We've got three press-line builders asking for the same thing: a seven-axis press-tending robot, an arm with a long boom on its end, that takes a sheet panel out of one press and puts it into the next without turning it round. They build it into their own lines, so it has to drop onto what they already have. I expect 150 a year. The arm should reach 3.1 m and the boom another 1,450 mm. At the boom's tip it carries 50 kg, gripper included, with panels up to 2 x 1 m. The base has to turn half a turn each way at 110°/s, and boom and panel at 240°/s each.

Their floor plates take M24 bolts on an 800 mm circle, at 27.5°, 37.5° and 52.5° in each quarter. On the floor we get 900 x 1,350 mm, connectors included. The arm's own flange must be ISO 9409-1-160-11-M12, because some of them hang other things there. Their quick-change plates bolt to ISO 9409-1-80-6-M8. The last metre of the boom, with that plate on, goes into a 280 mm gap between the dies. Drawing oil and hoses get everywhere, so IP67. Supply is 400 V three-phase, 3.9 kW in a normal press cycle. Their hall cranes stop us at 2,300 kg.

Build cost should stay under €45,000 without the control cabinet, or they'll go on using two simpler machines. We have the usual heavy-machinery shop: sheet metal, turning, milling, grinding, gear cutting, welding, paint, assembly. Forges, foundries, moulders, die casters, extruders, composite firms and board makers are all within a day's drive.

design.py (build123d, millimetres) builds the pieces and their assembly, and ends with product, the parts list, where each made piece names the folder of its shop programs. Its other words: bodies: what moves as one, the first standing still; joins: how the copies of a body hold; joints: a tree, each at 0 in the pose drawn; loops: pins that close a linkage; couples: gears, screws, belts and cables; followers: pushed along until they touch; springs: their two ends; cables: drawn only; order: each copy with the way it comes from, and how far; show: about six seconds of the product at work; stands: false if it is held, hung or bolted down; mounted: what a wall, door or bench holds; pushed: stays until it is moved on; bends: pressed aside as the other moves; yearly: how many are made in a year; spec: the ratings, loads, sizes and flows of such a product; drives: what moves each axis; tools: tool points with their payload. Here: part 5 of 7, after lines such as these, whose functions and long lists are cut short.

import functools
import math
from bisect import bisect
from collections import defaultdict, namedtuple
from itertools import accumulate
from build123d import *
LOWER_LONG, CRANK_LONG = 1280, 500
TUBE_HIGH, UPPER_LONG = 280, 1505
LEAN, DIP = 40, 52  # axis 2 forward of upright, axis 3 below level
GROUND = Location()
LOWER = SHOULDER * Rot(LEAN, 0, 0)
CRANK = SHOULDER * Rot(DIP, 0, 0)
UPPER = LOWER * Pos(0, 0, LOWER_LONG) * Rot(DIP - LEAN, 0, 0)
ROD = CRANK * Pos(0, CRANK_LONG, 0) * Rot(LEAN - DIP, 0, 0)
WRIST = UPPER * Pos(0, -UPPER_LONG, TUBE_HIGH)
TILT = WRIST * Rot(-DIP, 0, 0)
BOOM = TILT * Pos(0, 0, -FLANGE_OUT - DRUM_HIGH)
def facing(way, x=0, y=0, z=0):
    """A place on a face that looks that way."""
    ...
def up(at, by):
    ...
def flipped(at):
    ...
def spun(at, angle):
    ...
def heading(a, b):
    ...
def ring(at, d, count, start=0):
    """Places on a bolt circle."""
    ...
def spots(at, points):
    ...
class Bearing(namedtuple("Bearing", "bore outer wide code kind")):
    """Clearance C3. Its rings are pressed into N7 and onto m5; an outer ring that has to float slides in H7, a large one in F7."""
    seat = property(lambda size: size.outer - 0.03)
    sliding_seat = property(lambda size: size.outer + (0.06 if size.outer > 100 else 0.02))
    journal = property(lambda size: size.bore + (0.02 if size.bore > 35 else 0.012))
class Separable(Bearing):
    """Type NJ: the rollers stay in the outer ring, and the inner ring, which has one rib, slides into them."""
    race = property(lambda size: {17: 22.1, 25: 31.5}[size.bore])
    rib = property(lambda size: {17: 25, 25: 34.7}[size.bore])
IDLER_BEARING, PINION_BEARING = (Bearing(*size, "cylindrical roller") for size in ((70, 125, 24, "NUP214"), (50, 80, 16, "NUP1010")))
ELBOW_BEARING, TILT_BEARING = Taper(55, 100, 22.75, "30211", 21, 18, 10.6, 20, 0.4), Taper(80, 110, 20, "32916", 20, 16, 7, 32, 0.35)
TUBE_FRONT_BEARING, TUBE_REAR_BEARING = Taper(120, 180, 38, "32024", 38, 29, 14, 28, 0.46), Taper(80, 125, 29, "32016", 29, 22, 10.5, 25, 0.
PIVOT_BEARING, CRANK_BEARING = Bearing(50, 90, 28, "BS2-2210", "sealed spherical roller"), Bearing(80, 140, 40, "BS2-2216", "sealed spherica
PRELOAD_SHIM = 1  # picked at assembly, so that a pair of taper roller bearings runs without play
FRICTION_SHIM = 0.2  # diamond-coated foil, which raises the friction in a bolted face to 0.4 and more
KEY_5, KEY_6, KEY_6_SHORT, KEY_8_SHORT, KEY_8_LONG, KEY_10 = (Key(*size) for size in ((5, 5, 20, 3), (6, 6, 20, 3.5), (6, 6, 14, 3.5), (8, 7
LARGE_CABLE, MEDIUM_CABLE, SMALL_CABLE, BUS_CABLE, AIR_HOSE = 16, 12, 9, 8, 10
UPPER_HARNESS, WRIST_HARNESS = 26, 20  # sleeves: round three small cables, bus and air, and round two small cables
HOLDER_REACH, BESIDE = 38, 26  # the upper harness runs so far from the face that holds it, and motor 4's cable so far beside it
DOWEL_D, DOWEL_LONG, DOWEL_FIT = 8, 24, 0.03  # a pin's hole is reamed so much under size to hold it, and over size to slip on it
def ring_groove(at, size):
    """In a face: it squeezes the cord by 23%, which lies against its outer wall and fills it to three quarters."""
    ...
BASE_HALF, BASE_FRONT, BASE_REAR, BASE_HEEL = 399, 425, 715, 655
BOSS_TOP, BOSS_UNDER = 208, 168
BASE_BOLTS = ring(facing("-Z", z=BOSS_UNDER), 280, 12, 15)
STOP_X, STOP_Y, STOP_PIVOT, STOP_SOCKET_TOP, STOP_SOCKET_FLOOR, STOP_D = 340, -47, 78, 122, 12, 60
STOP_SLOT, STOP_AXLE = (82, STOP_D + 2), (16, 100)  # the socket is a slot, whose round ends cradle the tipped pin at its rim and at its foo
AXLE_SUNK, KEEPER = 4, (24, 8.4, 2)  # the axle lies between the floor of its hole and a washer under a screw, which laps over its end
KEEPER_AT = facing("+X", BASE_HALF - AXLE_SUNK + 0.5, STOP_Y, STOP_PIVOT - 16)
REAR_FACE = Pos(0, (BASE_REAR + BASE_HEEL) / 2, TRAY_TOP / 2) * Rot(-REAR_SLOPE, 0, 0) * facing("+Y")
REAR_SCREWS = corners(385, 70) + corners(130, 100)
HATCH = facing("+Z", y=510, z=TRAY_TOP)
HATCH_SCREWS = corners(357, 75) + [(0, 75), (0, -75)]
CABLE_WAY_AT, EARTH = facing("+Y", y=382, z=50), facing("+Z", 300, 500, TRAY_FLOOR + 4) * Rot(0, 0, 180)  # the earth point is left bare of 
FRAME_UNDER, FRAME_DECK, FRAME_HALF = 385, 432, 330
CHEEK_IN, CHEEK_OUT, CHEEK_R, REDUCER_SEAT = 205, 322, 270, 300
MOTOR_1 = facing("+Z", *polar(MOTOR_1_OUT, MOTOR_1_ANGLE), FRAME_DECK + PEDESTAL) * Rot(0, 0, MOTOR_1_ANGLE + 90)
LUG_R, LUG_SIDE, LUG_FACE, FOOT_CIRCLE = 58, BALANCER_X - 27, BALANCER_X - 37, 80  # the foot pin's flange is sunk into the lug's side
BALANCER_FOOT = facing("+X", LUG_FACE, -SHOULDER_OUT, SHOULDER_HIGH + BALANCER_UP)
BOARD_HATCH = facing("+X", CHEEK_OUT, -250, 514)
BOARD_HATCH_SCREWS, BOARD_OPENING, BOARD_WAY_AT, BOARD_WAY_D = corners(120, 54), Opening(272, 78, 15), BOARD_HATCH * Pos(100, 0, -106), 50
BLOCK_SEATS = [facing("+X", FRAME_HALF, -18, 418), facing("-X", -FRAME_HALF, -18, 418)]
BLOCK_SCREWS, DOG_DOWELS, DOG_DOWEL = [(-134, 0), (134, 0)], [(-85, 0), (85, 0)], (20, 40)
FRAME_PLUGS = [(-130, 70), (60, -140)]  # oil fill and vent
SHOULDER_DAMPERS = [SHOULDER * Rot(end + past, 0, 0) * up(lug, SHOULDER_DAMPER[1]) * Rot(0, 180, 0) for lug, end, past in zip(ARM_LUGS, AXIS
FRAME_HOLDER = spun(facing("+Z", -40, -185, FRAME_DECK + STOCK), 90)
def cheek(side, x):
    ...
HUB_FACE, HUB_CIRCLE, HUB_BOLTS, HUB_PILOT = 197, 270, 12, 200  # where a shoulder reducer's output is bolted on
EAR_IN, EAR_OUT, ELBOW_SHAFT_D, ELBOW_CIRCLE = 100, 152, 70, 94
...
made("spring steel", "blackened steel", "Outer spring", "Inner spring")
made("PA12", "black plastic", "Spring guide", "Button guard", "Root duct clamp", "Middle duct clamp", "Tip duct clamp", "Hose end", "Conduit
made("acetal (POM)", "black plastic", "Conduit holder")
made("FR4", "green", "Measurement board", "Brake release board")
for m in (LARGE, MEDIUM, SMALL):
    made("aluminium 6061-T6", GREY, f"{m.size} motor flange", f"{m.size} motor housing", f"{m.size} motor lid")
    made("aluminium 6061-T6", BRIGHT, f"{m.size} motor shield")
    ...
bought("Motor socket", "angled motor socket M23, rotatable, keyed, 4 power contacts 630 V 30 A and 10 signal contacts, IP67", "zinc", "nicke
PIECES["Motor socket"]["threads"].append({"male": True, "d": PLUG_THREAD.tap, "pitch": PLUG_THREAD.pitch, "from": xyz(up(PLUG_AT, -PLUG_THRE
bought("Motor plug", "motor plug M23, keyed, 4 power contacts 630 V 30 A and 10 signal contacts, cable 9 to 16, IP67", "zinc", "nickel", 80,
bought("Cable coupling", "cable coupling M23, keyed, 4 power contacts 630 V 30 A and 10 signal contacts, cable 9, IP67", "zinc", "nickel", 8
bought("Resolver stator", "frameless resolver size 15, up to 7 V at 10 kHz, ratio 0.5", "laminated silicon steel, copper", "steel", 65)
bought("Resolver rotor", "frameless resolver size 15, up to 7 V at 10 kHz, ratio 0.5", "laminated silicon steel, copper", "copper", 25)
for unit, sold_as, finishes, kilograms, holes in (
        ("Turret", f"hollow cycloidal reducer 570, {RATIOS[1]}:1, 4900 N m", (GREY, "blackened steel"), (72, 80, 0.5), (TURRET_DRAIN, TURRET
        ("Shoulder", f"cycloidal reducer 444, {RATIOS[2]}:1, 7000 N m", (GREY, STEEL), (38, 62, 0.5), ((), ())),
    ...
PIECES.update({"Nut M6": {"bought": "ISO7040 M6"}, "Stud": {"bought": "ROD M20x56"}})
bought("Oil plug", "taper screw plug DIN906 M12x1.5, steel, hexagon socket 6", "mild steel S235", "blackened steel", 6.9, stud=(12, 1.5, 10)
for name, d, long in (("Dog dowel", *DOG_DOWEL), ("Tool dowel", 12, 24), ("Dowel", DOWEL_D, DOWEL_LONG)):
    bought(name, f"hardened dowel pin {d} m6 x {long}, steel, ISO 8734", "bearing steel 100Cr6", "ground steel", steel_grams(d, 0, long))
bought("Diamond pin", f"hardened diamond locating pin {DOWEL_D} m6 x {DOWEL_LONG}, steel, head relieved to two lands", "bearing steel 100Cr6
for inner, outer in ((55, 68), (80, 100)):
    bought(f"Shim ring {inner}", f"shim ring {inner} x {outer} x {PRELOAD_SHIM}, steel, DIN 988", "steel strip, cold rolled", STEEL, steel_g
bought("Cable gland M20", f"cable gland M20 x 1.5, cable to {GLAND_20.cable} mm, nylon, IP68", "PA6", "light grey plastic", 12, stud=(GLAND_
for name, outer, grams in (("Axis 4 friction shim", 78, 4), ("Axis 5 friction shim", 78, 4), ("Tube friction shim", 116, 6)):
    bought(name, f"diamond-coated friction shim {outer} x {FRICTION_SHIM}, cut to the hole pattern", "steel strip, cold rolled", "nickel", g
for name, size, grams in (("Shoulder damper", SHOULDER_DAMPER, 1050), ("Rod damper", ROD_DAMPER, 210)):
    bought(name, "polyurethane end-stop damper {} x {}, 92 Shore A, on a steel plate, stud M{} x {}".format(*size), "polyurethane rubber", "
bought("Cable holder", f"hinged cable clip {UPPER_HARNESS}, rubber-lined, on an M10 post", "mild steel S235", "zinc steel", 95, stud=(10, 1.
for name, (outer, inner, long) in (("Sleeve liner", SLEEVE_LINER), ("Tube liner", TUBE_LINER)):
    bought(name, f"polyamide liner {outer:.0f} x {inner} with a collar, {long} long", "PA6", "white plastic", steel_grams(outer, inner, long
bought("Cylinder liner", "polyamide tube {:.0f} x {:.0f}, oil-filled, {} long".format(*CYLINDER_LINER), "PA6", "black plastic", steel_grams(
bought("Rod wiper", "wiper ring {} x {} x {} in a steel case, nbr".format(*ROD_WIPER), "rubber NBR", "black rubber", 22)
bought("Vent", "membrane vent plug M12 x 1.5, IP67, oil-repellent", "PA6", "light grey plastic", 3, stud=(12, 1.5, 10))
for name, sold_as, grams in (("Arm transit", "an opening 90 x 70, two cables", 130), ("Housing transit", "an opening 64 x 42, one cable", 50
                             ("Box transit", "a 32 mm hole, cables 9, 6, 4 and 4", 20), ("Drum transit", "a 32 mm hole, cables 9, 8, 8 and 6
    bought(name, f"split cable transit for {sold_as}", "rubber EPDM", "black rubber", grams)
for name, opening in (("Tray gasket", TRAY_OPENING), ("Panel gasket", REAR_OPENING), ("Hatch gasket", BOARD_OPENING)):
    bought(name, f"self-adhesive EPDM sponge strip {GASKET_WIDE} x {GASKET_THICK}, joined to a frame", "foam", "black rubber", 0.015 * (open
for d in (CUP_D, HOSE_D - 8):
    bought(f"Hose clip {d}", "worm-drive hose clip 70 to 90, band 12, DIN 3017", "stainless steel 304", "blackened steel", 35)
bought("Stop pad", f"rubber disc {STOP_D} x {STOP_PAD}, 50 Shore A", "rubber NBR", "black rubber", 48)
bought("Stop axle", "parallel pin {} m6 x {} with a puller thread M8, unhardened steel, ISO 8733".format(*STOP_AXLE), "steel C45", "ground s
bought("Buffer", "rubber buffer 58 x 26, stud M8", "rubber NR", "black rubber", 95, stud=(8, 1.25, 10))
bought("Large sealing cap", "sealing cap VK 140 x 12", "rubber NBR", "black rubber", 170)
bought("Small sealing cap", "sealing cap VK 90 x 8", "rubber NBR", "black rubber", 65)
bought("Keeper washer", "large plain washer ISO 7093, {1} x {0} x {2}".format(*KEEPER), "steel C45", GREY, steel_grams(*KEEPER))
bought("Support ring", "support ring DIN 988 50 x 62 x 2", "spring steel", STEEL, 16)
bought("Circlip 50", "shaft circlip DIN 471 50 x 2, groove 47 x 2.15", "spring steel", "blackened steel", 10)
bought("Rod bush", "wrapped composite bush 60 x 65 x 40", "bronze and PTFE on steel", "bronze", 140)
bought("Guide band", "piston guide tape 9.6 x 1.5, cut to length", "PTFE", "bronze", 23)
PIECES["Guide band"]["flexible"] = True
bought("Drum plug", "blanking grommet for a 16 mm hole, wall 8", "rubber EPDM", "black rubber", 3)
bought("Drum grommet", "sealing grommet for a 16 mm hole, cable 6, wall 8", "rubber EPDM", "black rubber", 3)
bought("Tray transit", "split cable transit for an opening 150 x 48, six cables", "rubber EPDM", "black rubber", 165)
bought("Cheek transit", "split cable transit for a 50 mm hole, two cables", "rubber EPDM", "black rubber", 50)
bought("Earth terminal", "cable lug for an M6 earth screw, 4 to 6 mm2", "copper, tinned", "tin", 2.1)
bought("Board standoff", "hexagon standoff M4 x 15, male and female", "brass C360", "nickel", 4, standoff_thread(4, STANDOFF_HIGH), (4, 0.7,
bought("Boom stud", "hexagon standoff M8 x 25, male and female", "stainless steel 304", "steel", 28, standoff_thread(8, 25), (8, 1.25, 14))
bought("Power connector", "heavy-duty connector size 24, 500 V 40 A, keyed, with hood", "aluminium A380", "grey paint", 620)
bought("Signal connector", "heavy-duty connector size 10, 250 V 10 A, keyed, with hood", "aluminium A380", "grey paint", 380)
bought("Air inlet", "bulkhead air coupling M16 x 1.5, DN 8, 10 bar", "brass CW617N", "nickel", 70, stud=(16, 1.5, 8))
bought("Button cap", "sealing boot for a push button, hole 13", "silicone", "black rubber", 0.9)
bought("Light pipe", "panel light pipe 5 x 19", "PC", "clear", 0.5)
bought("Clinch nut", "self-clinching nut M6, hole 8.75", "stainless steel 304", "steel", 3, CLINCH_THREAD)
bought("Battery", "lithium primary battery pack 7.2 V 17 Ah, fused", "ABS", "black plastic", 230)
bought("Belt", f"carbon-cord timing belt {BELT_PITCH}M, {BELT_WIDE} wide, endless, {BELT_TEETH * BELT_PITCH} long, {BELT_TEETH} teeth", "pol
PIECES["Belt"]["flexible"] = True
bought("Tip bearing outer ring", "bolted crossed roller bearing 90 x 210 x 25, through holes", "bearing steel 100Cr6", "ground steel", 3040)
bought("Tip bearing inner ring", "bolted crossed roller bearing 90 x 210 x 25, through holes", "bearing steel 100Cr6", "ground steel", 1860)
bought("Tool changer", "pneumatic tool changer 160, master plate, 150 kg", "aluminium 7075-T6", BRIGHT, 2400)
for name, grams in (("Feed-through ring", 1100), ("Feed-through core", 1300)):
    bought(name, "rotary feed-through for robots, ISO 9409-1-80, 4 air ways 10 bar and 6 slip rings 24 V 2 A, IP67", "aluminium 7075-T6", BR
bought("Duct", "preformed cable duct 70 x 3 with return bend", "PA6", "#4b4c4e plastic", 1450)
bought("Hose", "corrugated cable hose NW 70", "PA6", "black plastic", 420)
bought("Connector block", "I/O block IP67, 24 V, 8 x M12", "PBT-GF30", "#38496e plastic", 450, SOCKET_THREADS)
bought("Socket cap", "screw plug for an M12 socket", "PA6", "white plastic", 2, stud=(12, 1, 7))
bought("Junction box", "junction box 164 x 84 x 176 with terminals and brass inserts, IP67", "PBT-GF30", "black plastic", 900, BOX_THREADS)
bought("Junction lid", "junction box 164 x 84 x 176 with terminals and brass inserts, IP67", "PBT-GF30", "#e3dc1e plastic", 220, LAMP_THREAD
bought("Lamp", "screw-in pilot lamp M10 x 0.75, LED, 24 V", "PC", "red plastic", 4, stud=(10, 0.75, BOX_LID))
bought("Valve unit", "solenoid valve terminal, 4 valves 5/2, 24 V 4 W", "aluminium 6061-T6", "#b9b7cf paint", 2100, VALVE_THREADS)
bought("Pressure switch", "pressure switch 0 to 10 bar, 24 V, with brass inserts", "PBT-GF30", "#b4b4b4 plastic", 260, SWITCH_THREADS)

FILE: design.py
bought("Filter", "air filter and regulator G1/2, 10 bar", "aluminium A380", "white paint", 480, FILTER_THREADS)
bought("Shut-off valve", "ball valve G1/2 with mounting pad and lever", "brass CW617N", "white paint", 420, SHUT_OFF_THREADS)
bought("Shut-off lever", "ball valve G1/2 with mounting pad and lever", "PA6", "black plastic", 35)


# ---------------------------------------------------------------- order of assembly
def join(a, b, how="press"):
    JOINS.append([a, b, how])


def o_ring_named(size):
    name = "O-ring {}x{}".format(*size)
    PIECES[name] = {"bought": "ORING {}x{}".format(*size)}
    return name


def ring_named(size, side):
    sold_as = f"{size.kind} bearing {size.code}{' C3' * isinstance(size, Bearing)}, {size.bore} x {size.outer} x {size.wide}"
    share = {"outer": 0.53, "inner": 0.17}[side] if isinstance(size, Separable) else 0.35
    return bought(f"Bearing {size.code} {side} ring", sold_as, "bearing steel 100Cr6", "ground steel", steel_grams(size.outer, size.bore, size.wide, share))


class Bench:
    """The steps that build the robot, or a group that is built aside. A way is given in the copy's own frame; 1 is its +z."""

    def __init__(self, name):
        self.name, self.steps = name, []

    def step(self, names, at, way, travel):
        if isinstance(way, list):
            self.steps.append({"put": names, "path": [pointing(at, move) for move in way]})
        else:
            self.steps.append({"put": names, "from": pointing(at, way if isinstance(way, tuple) else (0, 0, way)), "travel": travel})

    def unit(self, parts, way=1, travel=200):
        """Pieces (name, body, place) that go in together."""
        names = []
        for name, body_name, at in parts:
            PLACES[name].append(at)
            names.append(f"{name}-{len(PLACES[name])}")
            BODIES[body_name].append(names[-1])
            WHERE[names[-1]] = at
        self.step(names, parts[0][2], way, travel)
        return names

    def put(self, name, body_name, at, way=1, travel=200):
        return self.unit([(name, body_name, at)], way, travel)[0]

    def each(self, name, body_name, places, way=1, travel=60):
        sides = defaultdict(list)
        for at in places:
            sides[tuple(round(v, 3) for v in pointing(at))].append((name, body_name, at))
        return [copy for parts in sides.values() for copy in self.unit(parts, way, travel)]

    def screws(self, m, long, body_name, at, places, travel=0, way=1):
        """Class 12.9, set in thread locker, which also seals a thread that runs through a wall."""
        PIECES[f"Screw M{m}x{long}"] = {"bought": f"ISO4762 M{m}x{long}"} | ({"finish": GREY} if body_name not in ("boom", "tool") else {})
        return self.each(f"Screw M{m}x{long}", body_name, [at * p for p in places], way, travel or long + 20)

    def collar_screws(self, m, long, body_name, at, d):
        """Twelve on a circle: each is laid in from the side, and a straight driver of up to 250 mm turns it."""
        for angle in range(15, 360, 30):
            self.screws(m, long, body_name, spun(at, angle), [Pos(d / 2, 0)], way=[(0, 0, long + 5), (300, 0, 0)])

    def bearing(self, size, outer, inner, at, way=1, travel=200):
        return self.unit([(ring_named(size, "outer"), outer, at), (ring_named(size, "inner"), inner, at)], way, travel)

    def seal(self, size, body_name, at, housing, way=1):
        name = bought(f"Shaft seal {size[0]}", "rotary shaft seal {} x {} x {}, type A, nbr".format(*size), "rubber NBR", "black rubber", steel_grams(size[1], size[0], size[2], 0.28))
        join(self.put(name, body_name, at, way, 100), housing)

    def o_ring(self, face, size, body_name):
        """Into its groove in that face."""
        self.put(o_ring_named(size), body_name, up(face, -ring_groove(face, size).depth / 2), 1, 30)

    def key(self, key, body_name, at, shaft, way=1):
        name = bought("Key {}x{}x{}".format(*key), "parallel key DIN6885 A {} x {} x {}".format(*key), "steel C45", STEEL, 0.0075 * key.wide * key.high * key.long)
        join(self.put(name, body_name, at, way, 20), shaft)

    def dowel(self, body_name, at, holder, travel=40):
        """Pressed into that face by half its length."""
        join(self.put("Dowel", body_name, up(at, -DOWEL_LONG / 2), 1, travel), holder)

    def dowel_pair(self, body_name, places, holder, travel=40):
        """A round pin, and a diamond pin whose lands stand square to the line between them."""
        first, second = places
        self.dowel(body_name, first, holder, travel)
        toward = heading((0, 0), xyz(second.inverse() * first))
        join(self.put("Diamond pin", body_name, spun(up(second, -DOWEL_LONG / 2), toward), 1, travel), holder)

    def plug_in(self, axis):
        motor = MOTORS[axis]
        self.put("Motor plug", motor["on"], motor["plug"], [(0, 0, 12), (0, 150, 0)])

    def wind(self, name, body_name, at, how):
        """A band, a belt or a ring in a shaft's groove, which has no straight way in."""
        self.steps.append({"put": [Bench(name).put(name, body_name, at)], "in_place": how})

    def add(self, group, at, way=1, travel=400):
        self.steps.append({"group": group.name, "steps": group.steps})
        self.step(["@" + group.name], at, way, travel)


MOTORS = {}


def fit_motor(bench, axis, m, body_name, at, long, turn=0, travel=400, socket_turn=0):
    """Builds the motor of an axis aside, with liquid sealant between flange, housing and lid, and bolts it on.
    The bearings are pressed on the shaft only; both slide in their seats, and the wave spring holds the front one against its shoulder."""
    b, rotor, shaft_at, size = Bench(f"motor {axis}"), f"rotor {axis}", spun(at, turn), m.size
    flange = b.put(f"{size} motor flange", body_name, at)
    b.seal(MOTOR_SEALS[m], body_name, flipped(up(at, 3)), flange)
    spindle = Bench(f"shaft of motor {axis}")
    shaft = spindle.put(f"{size} motor shaft", rotor, shaft_at)
    front = spindle.bearing(m.front, body_name, rotor, up(at, FRONT_BEARING_LOW), -1)
    b.add(spindle, at, 1, 200)
    housing = b.put(f"{size} motor housing", body_name, at, 1, 300)
    b.screws(m.tie, 20, body_name, at, front_ties(m, m.tie + 1))
    stator, magnets = b.unit([(f"{size} stator", body_name, at), (f"{size} rotor", rotor, shaft_at)], 1, 300)
    pin = b.put("Dowel", body_name, at * Pos(*m.pin_way, m.stack_high - DOWEL_LONG))
    rear = b.bearing(m.rear, body_name, rotor, up(at, m.rear_low))
    b.put(f"{size} wave spring", body_name, up(at, m.rear_low + m.rear.wide))
    shield = b.put(f"{size} motor shield", body_name, at)
    b.key(m.brake_key, rotor, shaft_at * motor_key_seats(m)[0].at, shaft, [(0, 0, 8), (-120, 0, 0)])
    b.unit([(f"{size} brake body", body_name, at), (f"{size} brake disc", rotor, shaft_at)])
    b.screws(m.tie, 5 * math.ceil((m.brake_high + 1.5 * m.tie) / 5), body_name, at, brake_screws(m, m.shield_high + m.brake_high))
    resolver = b.unit([("Resolver stator", body_name, up(at, m.resolver_low)), ("Resolver rotor", rotor, up(shaft_at, m.resolver_low))])
    lid = b.put(f"{size} motor lid", body_name, at)
    b.screws(m.tie, 45, body_name, at, ties(m, m.tie_heads))
    socket_at = spun(at * lid_entry(m), socket_turn)
    b.put("Motor socket", body_name, socket_at, 1, 40)
    b.o_ring(flipped(at), m.o_ring, body_name)
    if m.nose:
        b.key(m.nose_key, rotor, shaft_at * motor_key_seats(m)[1].at, shaft)
    for pair in ((front[1], shaft), (rear[1], shaft), (shield, housing)):
        join(*pair)
    for pair in ((stator, housing), (pin, stator), (magnets, shaft), (resolver[0], lid), (resolver[1], shaft)):
        join(*pair, "glue")
    bench.add(b, at, 1, travel)
    bench.screws(m.screw, long, body_name, at, motor_screws(m, Pos(0, 0, m.plate)), travel)
    MOTORS[axis] = {"motor": m, "on": body_name, "at": at, "by": [stator, magnets], "shaft": shaft, "plug": socket_at * PLUG_AT}


def fit_reducer(bench, axis, unit, bodies, at, motor_at, way=1, travel=300, turn=0):
    """bodies: those of its case and of its output."""
    REDUCERS[axis] = bench.unit([(f"{unit} case", bodies[0], at), (f"{unit} output", bodies[1], spun(at, turn)), (f"{unit} input", f"rotor {axis}", motor_at)], way, travel)


REDUCERS, robot = {}, Bench("robot")

# Base and frame
base = robot.put("Base", "base", GROUND)
join(cable_sleeve := robot.put("Cable sleeve", "base", GROUND), base)
join(robot.put("Sleeve liner", "base", Pos(0, 0, BOSS_UNDER + 4), 1, 300), cable_sleeve)
STOP = Pos(STOP_X, STOP_Y, STOP_PIVOT)
join(robot.put("Stop pad", "base", Pos(STOP_X, STOP_Y, STOP_SOCKET_FLOOR), 1, 150), base, "glue")
stop_pin = robot.put("Stop pin", "stop pin", STOP)
join(robot.put("Stop axle", "base", facing("+X", BASE_HALF - AXLE_SUNK - STOP_AXLE[1], STOP_Y, STOP_PIVOT)), base)
robot.put("Keeper washer", "base", KEEPER_AT, 1, 30)
robot.screws(8, 16, "base", KEEPER_AT, [Pos(0, 0, KEEPER[2])])
join(robot.put("Tray transit", "base", CABLE_WAY_AT, 1, 60), base)
robot.put("Earth terminal", "base", EARTH, 1, 40)
robot.screws(6, 10, "base", EARTH, [Pos(0, 0, 1)], 220)

turret, gearing = Bench("turret"), Bench("turret reducer")
frame = turret.put("Frame", "frame", GROUND)
turret.seal(SLEEVE_SEAL, "frame", facing("-Z", z=FRAME_DECK - 1), frame, -1)
join(turret.put("Cheek transit", "frame", BOARD_WAY_AT, -1, 60), frame)
turret.put("Cable holder", "frame", FRAME_HOLDER, 1, 700)
fit_reducer(gearing, 1, "Turret", ("frame", "base"), GROUND, MOTOR_1)
gearing.put("Oil plug", "frame", up(TURRET_DRAIN[0].at, -1), 1, 80)
for groove, body_name in zip(TURRET_RINGS, ("frame", "base")):
    gearing.o_ring(*groove, body_name)
turret.add(gearing, GROUND, -1, 300)
turret.screws(12, 50, "frame", GROUND, TURRET_SCREWS, 150)
turret.each("Oil plug", "frame", [Pos(x, y, FRAME_DECK - 2) for x, y in FRAME_PLUGS])

robot.add(turret, GROUND)
robot.screws(16, 65, "base", GROUND, BASE_BOLTS, 200)  # from below, with the base on trestles
fit_motor(robot, 1, LARGE, "frame", MOTOR_1, 35)
robot.plug_in(1)
for dowel in robot.each("Dog dowel", "frame", spots(up(BLOCK_SEATS[1], -DOG_DOWEL[1] / 2), DOG_DOWELS)):
    join(dowel, frame)
for name, seat in zip(("Stop block", "Stop dog"), BLOCK_SEATS):
    robot.put(name, "frame", seat)
    robot.screws(16, 55, "frame", seat, spots(Pos(0, 0, BLOCK_HEADS), BLOCK_SCREWS), 100)

panel = Bench("connector panel")
plate = panel.put("Connector plate", "base", REAR_FACE)
join(panel.put("Panel gasket", "base", REAR_FACE, -1, 20), plate, "glue")
for name, (long, places) in CONNECTORS.items():  # each is sold with its gasket
    panel.each(name, "base", spots(up(REAR_FACE, 4), places))
    panel.screws(4, 8, "base", up(REAR_FACE, 8), spots(GROUND, [p for at in places for p in connector_screws(long, at)]), 100)
panel.put("Air inlet", "base", REAR_FACE * Pos(*AIR_INLET, 4))
for cap in panel.each("Button cap", "base", spots(REAR_FACE * Pos(*BRAKE_BOARD_AT), [*BUTTONS, ENABLE])):
    join(cap, plate, "snap")
join(panel.put("Light pipe", "base", REAR_FACE * Pos(*BRAKE_BOARD_AT) * Pos(*BOARD_LAMP), 1, 40), plate, "glue")
panel.put("Button guard", "base", REAR_FACE * Pos(*BRAKE_BOARD_AT, 4), 1, 40)
panel.screws(4, 8, "base", REAR_FACE * Pos(*BRAKE_BOARD_AT, 4 + GUARD_FLOOR), spots(GROUND, GUARD_SCREWS))
behind = flipped(REAR_FACE * Pos(*BRAKE_BOARD_AT))
panel.each("Board standoff", "base", spots(behind, board_screws(BRAKE_BOARD)))
BRAKE_BOARD_PLACE = flipped(up(behind, STANDOFF_HIGH + BOARD_THICK))
panel.put("Brake release board", "base", BRAKE_BOARD_PLACE, -1)
panel.screws(4, 8, "base", up(behind, STANDOFF_HIGH + BOARD_THICK), spots(GROUND, board_screws(BRAKE_BOARD)))
robot.add(panel, REAR_FACE, 1, 60)
robot.screws(6, 12, "base", up(REAR_FACE, 4), spots(GROUND, REAR_SCREWS))
lid = Bench("tray hatch")
join(lid.put("Tray hatch", "base", HATCH), lid.put("Tray gasket", "base", HATCH, -1, 20), "glue")
robot.add(lid, HATCH, 1, 60)
robot.screws(6, 12, "base", up(HATCH, 3), spots(GROUND, HATCH_SCREWS))

hatch, behind = Bench("board hatch"), flipped(BOARD_HATCH)
join(hatch.put("Board hatch", "frame", BOARD_HATCH), hatch.put("Hatch gasket", "frame", BOARD_HATCH, -1, 20), "glue")
hatch.each("Board standoff", "frame", spots(behind, board_screws(MEASURING_BOARD, MEASURING_BOARD_AT)))
MEASURING_BOARD_PLACE = behind * Pos(*MEASURING_BOARD_AT, STANDOFF_HIGH)
hatch.put("Measurement board", "frame", MEASURING_BOARD_PLACE)
hatch.screws(4, 8, "frame", up(MEASURING_BOARD_PLACE, BOARD_THICK), spots(GROUND, board_screws(MEASURING_BOARD)))
hatch.put("Battery", "frame", behind * Pos(*BATTERY_AT))
hatch.screws(4, 8, "frame", behind * Pos(*BATTERY_AT, 4), spots(GROUND, BATTERY_SCREWS), 60)
robot.add(hatch, BOARD_HATCH, 1, 100)
robot.screws(6, 12, "frame", up(BOARD_HATCH, 4), spots(GROUND, BOARD_HATCH_SCREWS))

# The crank turns in the lower arm, whose greased bores let both bearings float; the pair is hoisted between the cheeks.
arms, ACROSS = Bench("lower arm and crank"), facing("+X")
lower_arm = arms.put("Lower arm", "lower arm", LOWER)
arms.put("Cable holder", "lower arm", LOWER * ARM_HOLDER, [(0, 0, 20), (0, -300, 0)])
arms.put("Rod damper", "lower arm", LOWER * ROD_DAMPER_AT, 1, 60)
join(arms.put("Arm transit", "lower arm", LOWER * ARM_WAY_AT, 1, 300), lower_arm)
outer = arms.bearing(CRANK_BEARING, "lower arm", "crank", CRANK * up(ACROSS, CRANK_BEARING_AT), -1)
crank = arms.put("Crank", "crank", CRANK, (0, math.cos(math.radians(DIP - LEAN)), -math.sin(math.radians(DIP - LEAN))), 500)
shafts = arms.put("Outer crank shaft", "crank", CRANK * ACROSS, -1), arms.put("Inner crank shaft", "crank", CRANK * ACROSS)  # against an anvil in the open fork
inner = arms.bearing(PIVOT_BEARING, "lower arm", "crank", CRANK * up(ACROSS, INNER_BEARING_AT))
arms.put("Support ring", "crank", CRANK * up(ACROSS, CLIP_AT - SHIM))
join(arms.put("Circlip 50", "crank", CRANK * up(ACROSS, CLIP_AT)), shafts[1], "snap")
join(arms.put("Large sealing cap", "lower arm", LOWER * up(ACROSS, CRANK_BEARING_AT + CRANK_BEARING.wide + 0.5), [(0, 0, 60), (0, -300, 0)]), lower_arm)
join(arms.put("Small sealing cap", "lower arm", LOWER * up(ACROSS, HUB_FACE - 13)), lower_arm)
for rings, shaft in zip((outer, inner), shafts):
    join(rings[1], shaft), join(shaft, crank)
for axis, side, link in ((2, 1, "lower arm"), (3, -1, "crank")):
    seat, gearing = cheek(side, REDUCER_SEAT), Bench(f"reducer of axis {axis}")
    fit_reducer(gearing, axis, "Shoulder", ("frame", link), seat, spun(up(seat, SHOULDER_MOTOR), 90 - 90 * side))
    for size in HUB_RINGS:
        gearing.o_ring(seat * facing("-Z", z=SHOULDER_OUTPUT), size, link)
    robot.add(gearing, seat, 1, 300)
    if side > 0:
        robot.add(arms, GROUND, [(-6, 0, 0), (0, 0, 700)])
for axis, side, link in ((2, 1, "lower arm"), (3, -1, "crank")):
    seat = cheek(side, REDUCER_SEAT)
    robot.screws(16, 120, link, seat, hub_screws(Pos(0, 0, SHOULDER_HEADS)), 180)
    robot.o_ring(up(seat, SHOULDER_FLANGE), SHOULDER_RING, "frame")
    robot.put("Shoulder cover", "frame", seat)
    robot.screws(12, 55, "frame", seat, shoulder_screws(Pos(0, 0, SHOULDER_COVER_TOP - 13)))
    robot.each("Oil plug", "frame", spots(up(seat, SHOULDER_COVER_TOP), SHOULDER_PLUGS))
    fit_motor(robot, axis, LARGE, "frame", spun(up(seat, SHOULDER_MOTOR), 90 - 90 * side), 30)
    robot.plug_in(axis)
for at in SHOULDER_DAMPERS:
    robot.put("Shoulder damper", "frame", at, [(0, 0, 28), (0, 300, 200)])

# Upper arm: tube, bearings, gears and motor 4. Hatch, gear case and cover are laid in liquid flange sealant.
upper, ALONG = Bench("upper arm"), UPPER * TUBE_AXIS
housing = upper.put("Arm housing", "upper arm", UPPER)
join(upper.put("Housing transit", "upper arm", UPPER * HOUSING_WAY_AT, 1, 500), housing)
upper.put("Cable holder", "upper arm", UPPER * HOUSING_HOLDER, [(0, 0, 17), (0, 150, 0)])
upper.put("Housing hatch", "upper arm", UPPER * HOUSING_HATCH, 1, 40)
upper.screws(6, 12, "upper arm", UPPER * up(HOUSING_HATCH, 3), spots(GROUND, HOUSING_HATCH_SCREWS))
front = upper.bearing(TUBE_FRONT_BEARING, "upper arm", "tube", flipped(up(ALONG, CONE_BACK + TUBE_FRONT_BEARING.wide)))
upper.seal(TUBE_SEAL, "upper arm", up(ALONG, HOUSING_FRONT), housing, -1)
spindle = Bench("tube and gear shaft")
tube = spindle.put("Arm tube", "tube", ALONG)
join(spindle.put("Seal ring", "tube", ALONG, 1, 100), tube)  # with sealant on its seat
spindle.o_ring(up(ALONG, TUBE_END + FRICTION_SHIM), SHAFT_RING, "tube")
spindle.put("Tube friction shim", "tube", up(ALONG, TUBE_END))
gear_shaft = spindle.put("Gear shaft", "tube", ALONG)
spindle.screws(10, 35, "tube", ALONG, GEAR_SHAFT_SCREWS, 340)
spindle.dowel("tube", ALONG * facing("-Z", z=TUBE_JOINT) * COLLAR_DOWEL, tube)
upper.add(spindle, ALONG, -1, 500)
rear = upper.bearing(TUBE_REAR_BEARING, "upper arm", "tube", up(ALONG, REAR_CONE - TUBE_REAR_BEARING.wide))
upper.put("Shim ring 80", "tube", up(ALONG, REAR_CONE), 1, 40)
join(front[0], housing), join(rear[0], housing), join(front[1], tube), join(rear[1], gear_shaft)
for at in CASE_DOWELS:
    upper.dowel("upper arm", UPPER * at, housing)
case = upper.put("Gear case", "upper arm", UPPER, (0, 1, 0))
upper.screws(10, 30, "upper arm", ALONG, ring(Pos(0, 0, CASE_FLOOR - 10), CASE_CIRCLE, 8, 22.5), 140)
LAYSHAFT_PLACES, LAYSHAFT_COPIES = [ALONG * spun(Pos(*at), turn) for at, turn in ((SHAFT_A, TURN_A), (SHAFT_B, TURN_B))], []
for at, (_, size) in zip(LAYSHAFT_PLACES, LAYSHAFTS):
    join(upper.put(ring_named(size, "outer"), "upper arm", up(at, CASE_FLOOR - size.wide)), case)
upper.each("Oil plug", "upper arm", [UPPER * hole.at for hole in CASE_LIFTING])
upper.put(o_ring_named(NOSE_RING), "tube", up(ALONG, SHAFT_END - NOSE_GLAND[1] / 2), 1, 130)
upper.put("Axis 4 friction shim", "tube", up(ALONG, SHAFT_END))
wheel_3 = upper.put("Third wheel", "tube", ALONG)
upper.screws(10, 50, "tube", ALONG, WHEEL_SCREWS, 120)
join(harness_tube := upper.put("Harness tube", "tube", ALONG), wheel_3)
join(upper.put("Tube liner", "tube", up(ALONG, HARNESS_TUBE_END - TUBE_LINER[2]), 1, 450), harness_tube)
# Each layshaft has its wheel and both inner rings pressed on at the bench, ribs inward; it then slides into the rollers in case and cover.
for rank, at, (_, size), key, seat, way in zip(("First", "Second"), LAYSHAFT_PLACES, LAYSHAFTS, (KEY_6_SHORT, KEY_10), (KEY_SEAT_A, KEY_SEAT_B), (-1, 1)):
    link = f"{rank.lower()} layshaft"
    set_of_gears = Bench(link)
    shaft = set_of_gears.put(f"{rank} layshaft", link, at)
    set_of_gears.key(key, link, at * seat.at, shaft)
    wheel = set_of_gears.put(f"{rank} wheel", link, at, way, 80)
    join(wheel, shaft)
    for end in (up(at, CASE_FLOOR - size.wide), flipped(up(at, CASE_TOP + size.wide))):
        join(set_of_gears.put(ring_named(size, "inner"), link, end, -1, 60), shaft)
    upper.add(set_of_gears, at, 1, 150)
    LAYSHAFT_COPIES.append((shaft, wheel))
upper.dowel_pair("upper arm", spots(up(ALONG, CASE_TOP), COVER_DOWELS), case)
lid = Bench("gear cover")
gear_cover = lid.put("Gear cover", "upper arm", UPPER)
lid.seal(COVER_SEAL, "upper arm", flipped(up(ALONG, CASE_TOP + 10)), gear_cover)
for at, (_, size) in zip(LAYSHAFT_PLACES, LAYSHAFTS):
    join(lid.put(ring_named(size, "outer"), "upper arm", flipped(up(at, CASE_TOP + size.wide)), 1, 60), gear_cover)
lid.each("Oil plug", "upper arm", spots(up(ALONG, COVER_TOP), COVER_PLUGS))
join(lid.put("Cover transit", "upper arm", up(ALONG, COVER_TOP + 1), 1, 40), gear_cover)
upper.add(lid, ALONG, 1, 80)
upper.screws(8, 35, "upper arm", ALONG, spots(Pos(0, 0, COVER_TOP), COVER_SCREWS))
for at in MOTOR_4_DOWELS:
    upper.dowel("upper arm", UPPER * MOTOR_4 * at, case)
fit_motor(upper, 4, MEDIUM, "upper arm", UPPER * MOTOR_4, 25, heading((0, 0), SHAFT_M) - TURN_M, 300, heading((0, 0), SHAFT_M) + 180)
upper.put("Cable gland M20", "upper arm", UPPER * MOTOR_4_WAY, [(0, 0, 10), (-150, 0, 0)])
upper.plug_in(4)
ELBOW_SIDES = [LOWER * up(ear(side), -EAR_OUT) for side in (1, -1)]
cones = []
for at in ELBOW_SIDES:
    cones.append(upper.bearing(ELBOW_BEARING, "upper arm", "lower arm", up(at, ELBOW_SEAT), 1, 60))
    upper.seal(ELBOW_SEAL, "upper arm", flipped(up(at, NECK_HALF)), housing, -1)
robot.add(upper, UPPER, 1, 400)
for name, at, rings in zip(("Left elbow shaft", "Right elbow shaft"), ELBOW_SIDES, cones):
    shimmed = Bench(name.lower())
    join(shimmed.put(name, "lower arm", at), rings[1]), join(rings[0], housing)
    shimmed.put("Shim ring 55", "lower arm", up(at, ELBOW_CONE), -1, 40)
    robot.add(shimmed, at, 1, 200)
    robot.screws(10, 30, "lower arm", at, ELBOW_SCREWS, 160)
for at, side in zip(ELBOW_SIDES, (1, -1)):  # the shafts are pressed in against an anvil in the housing's slot, and the caps follow from there
    join(robot.put("Small sealing cap", "upper arm", flipped(up(at, ELBOW_SLOT + 9)), [(0, 0, 30), (-300 * side, 0, 0)]), housing)

link, ROD_ENDS = Bench("parallel rod"), {"crank": CRANK * Pos(0, CRANK_LONG) * ACROSS, "upper arm": UPPER * Pos(0, CRANK_LONG) * ACROSS}
rod = link.put("Parallel rod", "rod", ROD)
for body_name, at in ROD_ENDS.items():
    join(link.bearing(PIVOT_BEARING, "rod", body_name, up(at, -PIN_SEAT))[0], rod)
robot.add(link, CRANK, (0, 1, 0), 300)
for body_name, at in ROD_ENDS.items():
    robot.put("Rod pin", body_name, at)
    robot.put("Rod pin cap", body_name, at, -1)
    robot.screws(16, 45, body_name, at, [facing("-Z", z=PIN_CAP_HEADS)])

# Balancer: springs, liner and guide are packed with grease, and a press holds the springs while the end cap is screwed in.
balancer, plunger = Bench("balancer"), Bench("piston and rod")
EYES = {"balancer tube": CYLINDER * Rot(0, 90, 0), "balancer rod": BALANCER * Rot(0, 90, 0) * Rot(0, 0, 180)}
join(balancer.put("Balancer tube", "balancer tube", CYLINDER), balancer.put("Balancer top cap", "balancer tube", CYLINDER), "weld")  # MAG, all round
balancer.put("Vent", "balancer tube", CYLINDER * VENT_AT, 1, 30)
join(balancer.put("Cylinder liner", "balancer tube", up(CYLINDER, SPRING_SEAT), -1, 750), "Balancer tube-1", "glue")  # at its lower end, so that it is free to grow
plunger.put("Piston rod", "balancer rod", BALANCER)
plunger.put("Piston", "balancer rod", BALANCER)
plunger.wind("Guide band", "balancer rod", up(BALANCER, BAND_AT), "wound")
plunger.screws(20, 55, "balancer rod", BALANCER, [Pos(0, 0, PISTON_HEAD)])
balancer.add(plunger, BALANCER, -1, 700)
SPRING_SEATS = {name: up(CYLINDER, SPRING_SEAT + spring.lift) for name, spring in (("Outer spring", OUTER_SPRING), ("Inner spring", INNER_SPRING))}
SPRING_COPIES = [balancer.put(name, "balancer tube", at, -1, 800) for name, at in SPRING_SEATS.items()]
balancer.put("Spring guide", "balancer tube", up(CYLINDER, SPRING_SEAT), -1, 300)
gland = Bench("end cap")
end_cap = gland.put("Balancer end cap", "balancer tube", CYLINDER)
join(gland.put("Rod bush", "balancer tube", up(CYLINDER, BUSH_AT), -1), end_cap)
join(gland.put("Rod wiper", "balancer tube", up(CYLINDER, WIPER_AT), -1, 40), end_cap)
gland.wind(o_ring_named(CAP_RING), "balancer tube", up(CYLINDER, CAP_RING_AT), "opened")
balancer.add(gland, CYLINDER, -1, 250)
balancer.screws(8, 20, "balancer tube", CYLINDER, CAP_SCREW_PLACES)
for (body_name, at), holder in zip(EYES.items(), ("lower arm", "frame")):
    balancer.put("Stud", body_name, at * facing("+X", EYE_LONG + 32), -1, 80)
    eye = balancer.put("Balancer eye", body_name, at, (-1, 0, 0), 80)
    join(balancer.bearing(PIVOT_BEARING, body_name, holder, up(at, -PIN_SEAT))[0], eye)
FOOT_PIN = up(BALANCER_FOOT, -LUG_FACE)
robot.put("Foot pin", "frame", FOOT_PIN)
robot.screws(8, 30, "frame", FOOT_PIN, FOOT_SCREWS)
# Two jack screws M12 x 140, run through the top cap onto the piston, draw the balancer out to the distance of its pins, and hold it there to be pushed on or drawn off.
robot.add(balancer, GROUND, (1, 0, 0), 200)
for body_name, at in (("lower arm", ELBOW_SIDES[0]), ("frame", FOOT_PIN)):
    robot.put("Eye washer", body_name, up(at, EYE_END))
    robot.screws(16, 35, body_name, at, [Pos(0, 0, EYE_END + EYE_WASHER_TOP)])
for at, side in zip(JACK_PLACES, (1, -1)):  # these close the jack screws' threads
    robot.screws(12, 16, "balancer tube", CYLINDER, [at], way=[(0, 0, 20), (0, 300 * side, 0)])

# Wrist
wrist, tilting = Bench("wrist"), Bench("tilting body")
fork = wrist.put("Wrist fork", "tube", WRIST)
wrist.each("Oil plug", "tube", [WRIST * at for at in WRIST_PLUGS + GEAR_PLUGS])
wrist.dowel("tube", WRIST * facing("+Y", y=WRIST_BACK) * COLLAR_DOWEL, fork)
tilting.put("Tilt body", "tilt", TILT)
tilting.each("Buffer", "tilt", [TILT * at for at in BUFFERS])
wrist.add(tilting, WRIST, (0, -1, 0))
wrist.put("Axis 5 friction shim", "tilt", TILT * TILT_PADS[0], 1, 100)
for name, at, places, long in (("Tilt wheel", TILT * ACROSS, TILT_WHEEL_SCREWS, 60), ("Trunnion", TILT * facing("-X"), TRUNNION_SCREWS, 40)):
    wrist.seal(TILT_SEAL, "tube", up(at, SEAL_BOSS), fork)
    join(wrist.put(ring_named(TILT_BEARING, "outer"), "tube", up(at, TILT_SEAT), 1, 100), fork)
    pivot = Bench(name.lower())  # it has its shim and its cone pressed on at the bench
    stub = pivot.put(name, "tilt", at)
    pivot.put("Shim ring 80", "tilt", up(at, TILT_SHOULDER - PRELOAD_SHIM), -1, 60)
    join(pivot.put(ring_named(TILT_BEARING, "inner"), "tilt", up(at, TILT_SEAT), -1, 60), stub)
    wrist.add(pivot, at, 1, 100)
    wrist.screws(10, long, "tilt", at, places, 100)  # the wheel's stand in oil: sealant under their heads
# The lead of motor 6 is laid in now, plug first: through the empty fork, its right cheek and the trunnion, and up the slot of the empty body. Both motors go in beside it.
drive, gearing = Bench("drive of axis 6"), Bench("bevel gearbox")
fit_reducer(drive, 6, "Axis 6", ("tilt", "boom"), TILT, TILT * MOTOR_6)
fit_motor(drive, 6, SMALL, "tilt", TILT * MOTOR_6, 25, travel=220)
wrist.add(drive, TILT, -1, 260)
wrist.screws(8, 65, "tilt", TILT, spots(facing("-Z", z=AXIS_6_HEADS), AXIS_6_BOLTS))
wrist.plug_in(6)
wrist.put("Tilt cap", "tilt", up(TILT, TILT_TOP), [(0, 0, 20), (0, -300, 100)])
wrist.screws(5, 25, "tilt", up(TILT, TILT_TOP + TILT_CAP.heads), spots(GROUND, CAP_SCREWS), way=[(0, 0, 35), (0, -300, 100)])
fit_reducer(gearing, 5, "Bevel", ("tube", "tilt pinion"), WRIST * BEVEL, WRIST * BEVEL * BEVEL_MOTOR, 1, 260, TURN_PINION)
gearing.wind(o_ring_named(BEVEL_RING), "tube", up(WRIST * BEVEL, BEVEL_RING_AT), "opened")
for at in BEVEL_DOWELS:
    wrist.dowel("tube", WRIST * BEVEL * at, fork, 80)
wrist.add(gearing, WRIST * BEVEL, 1, 260)
wrist.screws(8, 20, "tube", WRIST * BEVEL, BEVEL_SCREWS, 70)
fit_motor(wrist, 5, SMALL, "tube", WRIST * BEVEL * BEVEL_MOTOR, 25, travel=260)
wrist.plug_in(5)  # last of all, as the wrist hangs before the arm
IDLER, PINION = WRIST * ACROSS * spun(Pos(IDLER_Y, IDLER_Z), TURN_IDLER), WRIST * ACROSS * spun(Pos(BEVEL_Y, 0), TURN_PINION)
IDLER_BUSH, idling = spun(IDLER, -TURN_IDLER), Bench("idler")
idler = idling.put("Tilt idler", "tilt idler", IDLER)
join(idling.bearing(IDLER_BEARING, "tilt idler", "tube", up(IDLER, IDLER_SEAT), -1, 60)[0], idler)
wrist.add(idling, IDLER, 1, 60)
wrist.put("Idler bush", "tube", IDLER_BUSH, 1, 60)
wrist.put("Idler hub", "tube", IDLER_BUSH * Pos(ECCENTRIC, 0), 1, 60)
pinion = wrist.put("Tilt pinion", "tilt pinion", PINION, 1, 60)
wrist.screws(16, 55, "tube", IDLER_BUSH * Pos(ECCENTRIC, 0), [IDLER_SCREW])  # once the play is set
join(pinion, REDUCERS[5][1]), join(wrist.bearing(PINION_BEARING, "tube", "tilt pinion", up(PINION, FORK_FACE), 1, 40)[1], pinion)
wrist.dowel_pair("tube", spots(WRIST * LEFT_FACE, LEFT_DOWELS[::-1]), fork)  # the round pin is the one beside the pinion's bearing
for name, cover, at, long in (("Left wrist cover", LEFT_COVER, LEFT_FACE, 16), ("Right wrist cover", RIGHT_COVER, RIGHT_FACE, 20)):  # in liquid flange sealant, as is the tilt cap
    wrist.put(name, "tube", WRIST * at, 1, 60)
    wrist.screws(cover.m, long, "tube", WRIST * up(at, cover.heads), spots(GROUND, cover.screws))
COLLAR_HEADS = [ALONG * flipped(up(at, -COLLAR_THICK)) for at in EXTENSION_ENDS]
COUPLING_AT, extension = ALONG * up(COUPLING_HOLDER, HOLDER_REACH) * facing("+X", 26), Bench("extension")
extension.put("Arm extension", "tube", ALONG)
clip = extension.put("Cable holder", "tube", ALONG * COUPLING_HOLDER, [(0, 0, 17), (-300, 0, 0)])
join(extension.put("Cable coupling", "tube", COUPLING_AT, -1, 250), clip, "clamp")
extension.put("Motor plug", "tube", COUPLING_AT, 1, 300)
robot.add(extension, ALONG, -1, 200)
robot.collar_screws(10, 40, "tube", COLLAR_HEADS[0], COLLAR_CIRCLE)
robot.add(wrist, ALONG, -1, 200)
robot.collar_screws(10, 40, "tube", COLLAR_HEADS[1], COLLAR_CIRCLE)
pinned = Bench("tool flange")
pinned.dowel("boom", TILT * AXIS_6_DOWEL, pinned.put("Tool flange", "boom", TILT))
robot.add(pinned, TILT, -1, 60)
robot.screws(10, 30, "boom", TILT, TOOL_FLANGE_SCREWS)
adapter = Bench("drum")
join(adapter.put("Drum", "boom", BOOM), adapter.put("Tool dowel", "boom", TILT * up(TOOL_DOWEL, -12), -1, 40))
robot.add(adapter, BOOM, -1, 60)
robot.screws(12, 30, "boom", BOOM, DRUM_TOP_SCREWS, 250)

# Boom
boom, drive, cartridge = Bench("boom"), Bench("drive of axis 7"), Bench("tip cartridge")
DRIVE_AT, TIP_AT = BOOM * DRIVE, BOOM * TIP
lower_shell = boom.put("Lower boom shell", "boom", BOOM * ROOT_UNDER)
for nut in boom.each("Clinch nut", "boom", [BOOM * up(at, -SHELL) for at in clamp_screws(CLAMPS_AT[1])], -1, 20):
    join(nut, lower_shell)
boom.each("Boom post", "boom", spots(BOOM, POSTS), 1, 150)
boom.screws(8, 20, "boom", BOOM * ROOT_UNDER, spots(GROUND, POSTS))
upper_shell = boom.put("Upper boom shell", "boom", BOOM, 1, 100)
join(upper_shell, lower_shell, "weld")  # TIG, along both sides, before anything is bonded
boom_root, boom_tip = boom.put("Boom root", "boom", BOOM, (-1, 0, 0), 100), boom.put("Boom tip", "boom", BOOM, (1, 0, 0), 100)
for shell, at in ((upper_shell, BOOM), (lower_shell, BOOM * ROOT_UNDER)):
    join(boom_root, shell, "glue"), join(boom_tip, shell, "glue")  # structural epoxy
    boom.screws(8, 16, "boom", at, spots(GROUND, SHELL_SCREWS))
fit_reducer(drive, 7, "Axis 7", ("boom", "drive pulley"), DRIVE_AT, DRIVE_AT * MOTOR_7)
fit_motor(drive, 7, SMALL, "boom", DRIVE_AT * MOTOR_7, 25, travel=220)
boom.add(drive, BOOM, -1, 350)

boom.each("Nut bar", "boom", [spun(up(DRIVE_AT, DECK_TOP), angle) for angle in (0, 180)], 1, 220)
boom.screws(8, 35, "boom", DRIVE_AT, DECK_HEADS, 130)
boom.screws(8, 55, "boom", BOOM, [TENSION_HEAD])  # draws the drive back and tightens the belt, with the screws of the deck slackened
boom.plug_in(7)
boom.dowel("boom", BOOM * BOOM_DOWEL, boom_root)
boom.put("Drive flange", "drive pulley", up(DRIVE_AT, TEETH_HIGH), -1, 80)
boom.wind("Belt", "boom", DRIVE_AT, "threaded")  # as a flat loop through the empty boom, which lies on its back; its ends are opened through the holes under both pulleys
cartridge.put("Tip plate", "boom", TIP_AT)
cartridge.unit([(f"Tip bearing {side} ring", body_name, up(TIP_AT, TIP_BEARING_LOW)) for side, body_name in (("outer", "boom"), ("inner", "tool"))], -1, 60)
cartridge.screws(8, 35, "boom", TIP_AT, ring(facing("-Z", z=TIP_BEARING_LOW), TIP_OUTER_CIRCLE, 12))
cartridge.put("Tip pulley", "tool", TIP_AT, -1, 60)
cartridge.screws(8, 40, "tool", TIP_AT, ring(Pos(0, 0, -TIP_PLATE), TIP_INNER_CIRCLE, 12))
boom.add(cartridge, BOOM, 1, 200)
boom.screws(6, 30, "boom", TIP_AT, TIP_SCREWS)
join(boom.put("Tip flange", "tool", TIP_AT, -1, 40), "Tip pulley-1")
boom.seal(TIP_SEAL, "boom", TIP_AT * Pos(0, 0, -BOOM_THICK), boom_tip, -1)
boom.put("Drive pulley", "drive pulley", DRIVE_AT, -1, 80)
boom.screws(8, 30, "drive pulley", DRIVE_AT, DRIVE_PULLEY_SCREWS, 80)
boom.o_ring(up(TIP_AT, -2), TIP_RING, "boom")
join(boom.put("Tip cover", "boom", TIP_AT, 1, 40), "Tip plate-1", "snap")
boom.put("Root cover", "boom", up(BOOM * ROOT_UNDER, -ROOT_COVER_THICK), 1, 40)  # in liquid sealant, as are the drum and the mouth of the duct
boom.screws(5, 10, "boom", BOOM * ROOT_UNDER, spots(GROUND, ROOT_COVER_SCREWS))
join(boom.put("Dowel", "tool", up(up(TIP_AT, HUB_LOW) * CHANGER_DOWEL, -DOWEL_LONG / 2), 1, 40), "Tip pulley-1")
boom.dowel("boom", TIP_AT * TORQUE_PIN, "Boom tip-1")
swivel = boom.unit([("Feed-through ring", "boom", up(TIP_AT, HUB_LOW)), ("Feed-through core", "tool", up(TIP_AT, HUB_LOW))], -1, 60)
boom.dowel("tool", up(TIP_AT, CHANGER_AT) * CHANGER_DOWEL, swivel[1])
boom.put("Tool changer", "tool", up(TIP_AT, CHANGER_AT), -1, 60)
boom.screws(8, 80, "tool", up(TIP_AT, CHANGER_AT), CHANGER_SCREWS)
clamps = []
for name, x in zip(("Root duct clamp", "Middle duct clamp", "Tip duct clamp"), CLAMPS_AT):
    clamps.append(boom.put(name, "boom", BOOM * clamp_place(x), (0, -1, 0), 100))
    boom.screws(6, 25, "boom", BOOM, [up(at, FOOT_THICK) for at in clamp_screws(x)])
ducting = Bench("duct")
duct = ducting.put("Duct", "boom", BOOM * DUCT)
join(ducting.put("Duct transit", "boom", BOOM * DUCT * facing("+X", DUCT_ROOT - 135), 1, 160), duct)
boom.add(ducting, BOOM * DUCT, (-1, 0, 0), 1700)
for clamp in clamps:
    boom.put("Nut M6", "boom", flipped(up(WHERE[clamp] * CLAMP_EAR, -18)), [(0, 0, 2), (60, 0, 0)])
    boom.screws(6, 25, "boom", WHERE[clamp], [CLAMP_EAR])
    join(clamp, duct, "clamp")
ribbed = Bench("hose")
hose = ribbed.put("Hose", "boom", BOOM * DUCT)
join(ribbed.put(f"Hose clip {HOSE_D - 8}", "boom", BOOM * DUCT * facing("+X", HOSE_FROM + 3, -DUCT_OUT) * Rot(0, 0, -90), -1, 40), hose, "clamp"), join(hose, duct, "clamp")
boom.add(ribbed, BOOM * DUCT, (1, 0, 0), 300)
boom.put("Hose end", "boom", BOOM * HOSE_END, -1, 150)
boom.steps[-1]["turn"] = {"at": xyz(TIP_AT), "axis": pointing(TIP_AT), "angle": 12}
boom.screws(6, 20, "boom", BOOM * HOSE_END, [up(at, FOOT_THICK) for at in HOSE_FOOT])
robot.add(boom, BOOM, -1, 200)
robot.collar_screws(10, 30, "boom", up(BOOM, DRUM_FLANGE), DRUM_CIRCLE)
robot.each("Boom stud", "boom", spots(BOOM, POSTS))
join(robot.put("Drum transit", "boom", BOOM * DRUM_INLET, 1, 40), "Drum-1")
elbow = Bench("conduit elbow")
join(elbow.put("Conduit elbow", "boom", BOOM), elbow.put(f"Hose clip {CUP_D}", "boom", BOOM * spun(up(CONDUIT_END, 26), 180), 1, 40), "clamp")
robot.add(elbow, BOOM, (-1, 0, 0), 100)
robot.screws(6, 16, "boom", BOOM, [up(at, SADDLE) for at in ELBOW_FEET])
for grommet in robot.each("Drum grommet", "boom", [BOOM * at for at in DRUM_OUTLETS], 1, 30) + robot.each("Drum plug", "boom", [BOOM * at for at in DRUM_BLANKS], 1, 30):
    join(grommet, "Drum-1", "snap")
robot.put("Block bracket", "boom", BOOM * BLOCK_BRACKET, (1, 0, 0), 100)
robot.screws(6, 20, "boom", BOOM * BLOCK_BRACKET, spots(Pos(0, 0, BRACKET), BLOCK_FEET))
MODULE_AT = BOOM * BLOCK_BRACKET * MODULE
robot.put("Connector block", "boom", MODULE_AT, 1, 60)
robot.screws(4, 12, "boom", MODULE_AT, spots(Pos(0, 0, 6), MODULE_SCREWS), 40)
robot.each("Socket cap", "boom", [MODULE_AT * hole.at for hole in SOCKET_THREADS], 1, 30)

# Valve bracket and conduit guide
dress, guide = Bench("valve bracket"), Bench("conduit guide")
dress.put("Dress bracket", "upper arm", UPPER)
guide.put("Guide rod", "upper arm", UPPER)
holders = [guide.put("Conduit holder", "upper arm", UPPER * facing("+Y", GUIDE_X, y, CONDUIT_HIGH), way, 200) for y, way in zip(HOLDERS_Y[1::-1] + HOLDERS_Y[2:], (1, 1, -1))]
guide.screws(8, 25, "upper arm", UPPER, [facing("-Z", GUIDE_X, HOLDERS_Y[2], DRESS_TOP)])
for holder in holders:
    guide.put("Nut M6", "upper arm", flipped(up(WHERE[holder] * HOLDER_EAR, -28)), 1, 20)
    guide.screws(6, 35, "upper arm", WHERE[holder], [HOLDER_EAR])
dress.add(guide, UPPER, 1, 200)
dress.screws(8, 25, "upper arm", UPPER, [facing("-Z", GUIDE_X, y, PAD_TOP) for y in HOLDERS_Y[:2]])
dress.unit([("Junction box", "upper arm", UPPER * BOX_AT), ("Junction lid", "upper arm", UPPER * BOX_AT)])
join(dress.put("Box transit", "upper arm", UPPER * BOX_AT * BOX_OUTLET, [(0, 0, 20), (0, 150, 0)]), "Junction box-1")
dress.each("Lamp", "upper arm", [UPPER * BOX_AT * hole.at for hole in LAMP_THREADS])
dress.put("Filter", "upper arm", UPPER * FILTER_AT)
unit_screws = lambda units: [up(at * hole.at, BRACKET) for at, holes in units for hole in holes]
dress.screws(5, 12, "upper arm", UPPER, unit_screws(DRESS_UNITS[:2]))
robot.add(dress, UPPER, 1, 200)
robot.screws(10, 20, "upper arm", UPPER, spots(Pos(0, 0, DRESS_TOP), BRACKET_SCREWS))
robot.put("Pressure switch", "upper arm", UPPER * SWITCH_AT, (0, 1, 0))
robot.put("Valve unit", "upper arm", UPPER * VALVE_AT, (0, 1, 0))
robot.unit([("Shut-off valve", "upper arm", UPPER * SHUT_OFF_AT), ("Shut-off lever", "shut-off lever", UPPER * SHUT_OFF_AT)], (0, 1, 0))
robot.screws(5, 12, "upper arm", UPPER, unit_screws(DRESS_UNITS[2:]))


# ---------------------------------------------------------------- cables and hoses
CABLES = []
SHEATH, PALE, BLUE = "black rubber", "light grey rubber", "#1c1fb0 plastic"


def leg(body_name, at, *points):
    return [(body_name, (at * Pos(*p)).position) for p in points]


def out_of(body_name, at, far):
    """A cable's end on that place, and the first corner in front of it."""
    return leg(body_name, at, (0, 0, 0), (0, 0, far))


def cable(d, finish, corners_on_way, bend=0):
    """Straight runs, and bends of up to that radius, or twelve diameters."""
    runs = [b[1] - a[1] for a, b in zip(corners_on_way, corners_on_way[1:])]
    tangents = [0, *[math.tan(math.radians(a.get_angle(b)) / 2) for a, b in zip(runs, runs[1:])], 0]
    radii = [run.length / max(a + b, 1e-6) for run, a, b in zip(runs, tangents, tangents[1:])]
    through = [(*corners_on_way[0], runs[0])]
    for (body_name, corner), before, after, tangent, *fitting in zip(corners_on_way[1:], runs, runs[1:], tangents[1:], radii, radii[1:]):
        back = tangent * min(*fitting, bend or 12 * d)
        through += [(body_name, corner - before.normalized() * back, before), (body_name, corner + after.normalized() * back, after)]
    through.append((*corners_on_way[-1], runs[-1]))
    distinct = [point for point, following in zip(through, through[1:]) if (following[1] - point[1]).length > 1] + through[-1:]
    CABLES.append({"d": d, "finish": finish, "through": [[name, [round(v, 2) for v in at], [round(v, 4) for v in way.normalized()]] for name, at, way in distinct]})


def behind_panel(x, y=0):
    return out_of("base", flipped(REAR_FACE * Pos(x, y, -18)), 70)


def from_tray(lane, pin, x, y, high, straight_to=FRAME_DECK + 4):
    """From a connector through a lane of the transit, and up the sleeve at x, y."""
    side = LANES[lane][0]
    return behind_panel(pin) + leg("base", GROUND, (side, 490, 50), (side, 270, 50), (x, y, 50), (x, y, 260)) + leg("frame", GROUND, (x, y, straight_to), (x, y, high))


def through(body_name, at, half, way=(0, 0, 1)):
    """Straight through a holder or a transit."""
    return leg(body_name, at, *[tuple(side * half * v for v in way) for side in (-1, 1)])


def up_the_arm(beside, lane):
    """Held on the frame's floor and at both ends of the lower arm. The slack at the shoulder keeps its bends over 3.5 diameters through the range of axis 2."""
    floor, leg_side = Pos(beside, 0) * up(FRAME_HOLDER, HOLDER_REACH), Pos(beside, 0) * up(ARM_HOLDER, HOLDER_REACH)
    return (through("frame", floor, 10, (-1, 0, 0)) + leg("frame", floor, (-140, 0, 0)) + leg("lower arm", LOWER, (beside - 50, 125, 65), (beside - 62, -70, 230))
            + through("lower arm", LOWER * leg_side, 10, (1, 0, 0)) + leg("lower arm", LOWER, (beside - 62, -70, 420)) + leg("lower arm", LOWER * ARM_WAY_AT, *[(*lane[:2], z) for z in (-120, 10, 90)]))


def motor_end(axis, far):
    """Into its plug."""
    motor = MOTORS[axis]
    return leg(motor["on"], motor["plug"], (0, 0, PLUG_LONG + far), (0, 0, PLUG_LONG), (0, 0, -SOCKET_REACH))


def box_end(at, far):
    return out_of("upper arm", UPPER * BOX_AT * at, far)


# Base and frame
POWER_X, (CONTROL_X, _), (BUS_X, _) = CONNECTORS["Power connector"][1][0][0], *CONNECTORS["Signal connector"][1]
cable(UPPER_HARNESS, SHEATH, from_tray("upper", POWER_X + 14, -12, -24, 535, FRAME_DECK - 25) + leg("frame", FRAME_HOLDER, (32, 0, HOLDER_REACH)) + up_the_arm(0, ARM_LANES[0])
      + leg("upper arm", UPPER, (0, 25, 74)) + through("upper arm", UPPER * HOUSING_WAY_AT, 10) + through("upper arm", UPPER * up(HOUSING_HOLDER, HOLDER_REACH), 10, (1, 0, 0))
      + leg("upper arm", UPPER, (0, 430, 74), (0, 500, 108), (0, 660, 108), (0, 740, 230), (20, 705, 400)) + box_end(up(BOX_GLANDS[UPPER_HARNESS], 22), 95)[::-1])
cable(LARGE_CABLE, PALE, from_tray("motor 1", POWER_X - 46, 24, 24, 490) + leg("frame", GROUND, (24, 160, 490)) + motor_end(1, 150), 6 * LARGE_CABLE)
for axis, side in ((2, 1), (3, -1)):
    cable(LARGE_CABLE, PALE, from_tray(f"motor {axis}", POWER_X - 61 + 15 * axis, 33 * side, 0, 490)
          + leg("frame", GROUND, *[(side * x, y, z) for x, y, z in ((95, -4, 490), (160, -36, 490), (228, 6, 490), (290, 4, 490), (375, -10, 600), (375, -150, 720))]) + motor_end(axis, 125))
cable(MEDIUM_CABLE, PALE, from_tray("motor 4", POWER_X - 3, 14, -26, 540) + leg("frame", FRAME_HOLDER, (32, -BESIDE, HOLDER_REACH)) + up_the_arm(BESIDE, ARM_LANES[1])
      + leg("upper arm", UPPER * MOTOR_4_WAY, (-100, -80, -75), (0, 0, -75), (0, 0, -25)) + motor_end(4, 20))
cable(4, "#b5c21e plastic", leg("base", EARTH, (20, 0, 2.8), (26.5, 0, 2.8), (70, 0, 2.8)) + behind_panel(POWER_X + 32, -8)[::-1])

LOOM_FORK = (70, -150, 522)  # the resolver loom's branches meet here
for (x, y, d), plug, beyond in zip(BOARD_LANES, MEASURING_PLUGS, (from_tray("signal", CONTROL_X - 10, -14, 28, 522), leg("frame", GROUND, LOOM_FORK))):
    cable(d, SHEATH, beyond + leg("frame", BOARD_WAY_AT, (x, y, -70), (x, y, 10), (x, y, 26)) + out_of("frame", MEASURING_BOARD_PLACE * Pos(*plug, BOARD_THICK), 30)[::-1])
for branch in (((30, -140, 522), (40, 50, 525), (24, 90, 490), (24, 120, 490)), ((30, -150, 522), (40, -4, 520), (70, -4, 490), (95, -4, 490)), ((10, -150, 522), (-50, -40, 525), (-70, -4, 490), (-95, -4, 490))):
    cable(5, SHEATH, leg("frame", GROUND, LOOM_FORK, *branch))  # the resolver pairs of motors 1 to 3
for d, beside in ((5, BESIDE), (8, 0)):  # those of motor 4 leave its cable, and those of motors 5 to 7 the upper harness, at the clip on the frame's floor
    cable(d, SHEATH, leg("frame", GROUND, LOOM_FORK, (30, -120, 522)) + leg("frame", Pos(beside, 0) * up(FRAME_HOLDER, HOLDER_REACH), (55, 0, 14), (10, 0, 0)))
for finish, pole in (("red plastic", Pos(-1.25, 2)), ("black plastic", Pos(1.25, -2))):
    cable(2, finish, out_of("frame", flipped(BOARD_HATCH) * Pos(*BATTERY_AT, 37) * pole, 14) + out_of("frame", MEASURING_BOARD_PLACE * Pos(*MEASURING_PLUGS[2], BOARD_THICK) * pole, 33)[::-1])
for (x, y), socket, d in zip(BRAKE_PLUGS, (CONTROL_X + 15, POWER_X + 45), (5, 6)):
    cable(d, SHEATH, out_of("base", BRAKE_BOARD_PLACE * facing("-Y", x, y - 10, 6), 22) + leg("base", REAR_FACE, (BRAKE_BOARD_AT[0] + x, -45, -75 - 3 * d)) + behind_panel(socket, -8)[::-1])
for d, finish, x in ((BUS_CABLE, SHEATH, BUS_X), (AIR_HOSE, BLUE, AIR_INLET[0])):  # field bus and air join the upper harness
    cable(d, finish, behind_panel(x) + leg("base", GROUND, (0, 500, 50), (0, 410, 50)))

# Wrist harness: the gear cover's transit holds it, so that it twists over the length of the tube. Its two plugs are staggered, and each passes the liner beside the other's lead: 26 and 9 in 38.
# One goes on motor 5, the other on the coupling of motor 6's lead, which stays in the wrist. With the wrist lifted off its collar, both are undone and the harness is drawn out backward.
HARNESS_FORK = leg("tube", WRIST, (0, 900, 0))
HOLLOW_SHAFT = leg("upper arm", UPPER, (-30, 675, 440), (-5, 650, 350), (0, 560, TUBE_HIGH), (0, COVER_TOP + 12, TUBE_HIGH)) + HARNESS_FORK
cable(WRIST_HARNESS, SHEATH, box_end(up(BOX_GLANDS[WRIST_HARNESS], 22), 80) + HOLLOW_SHAFT)
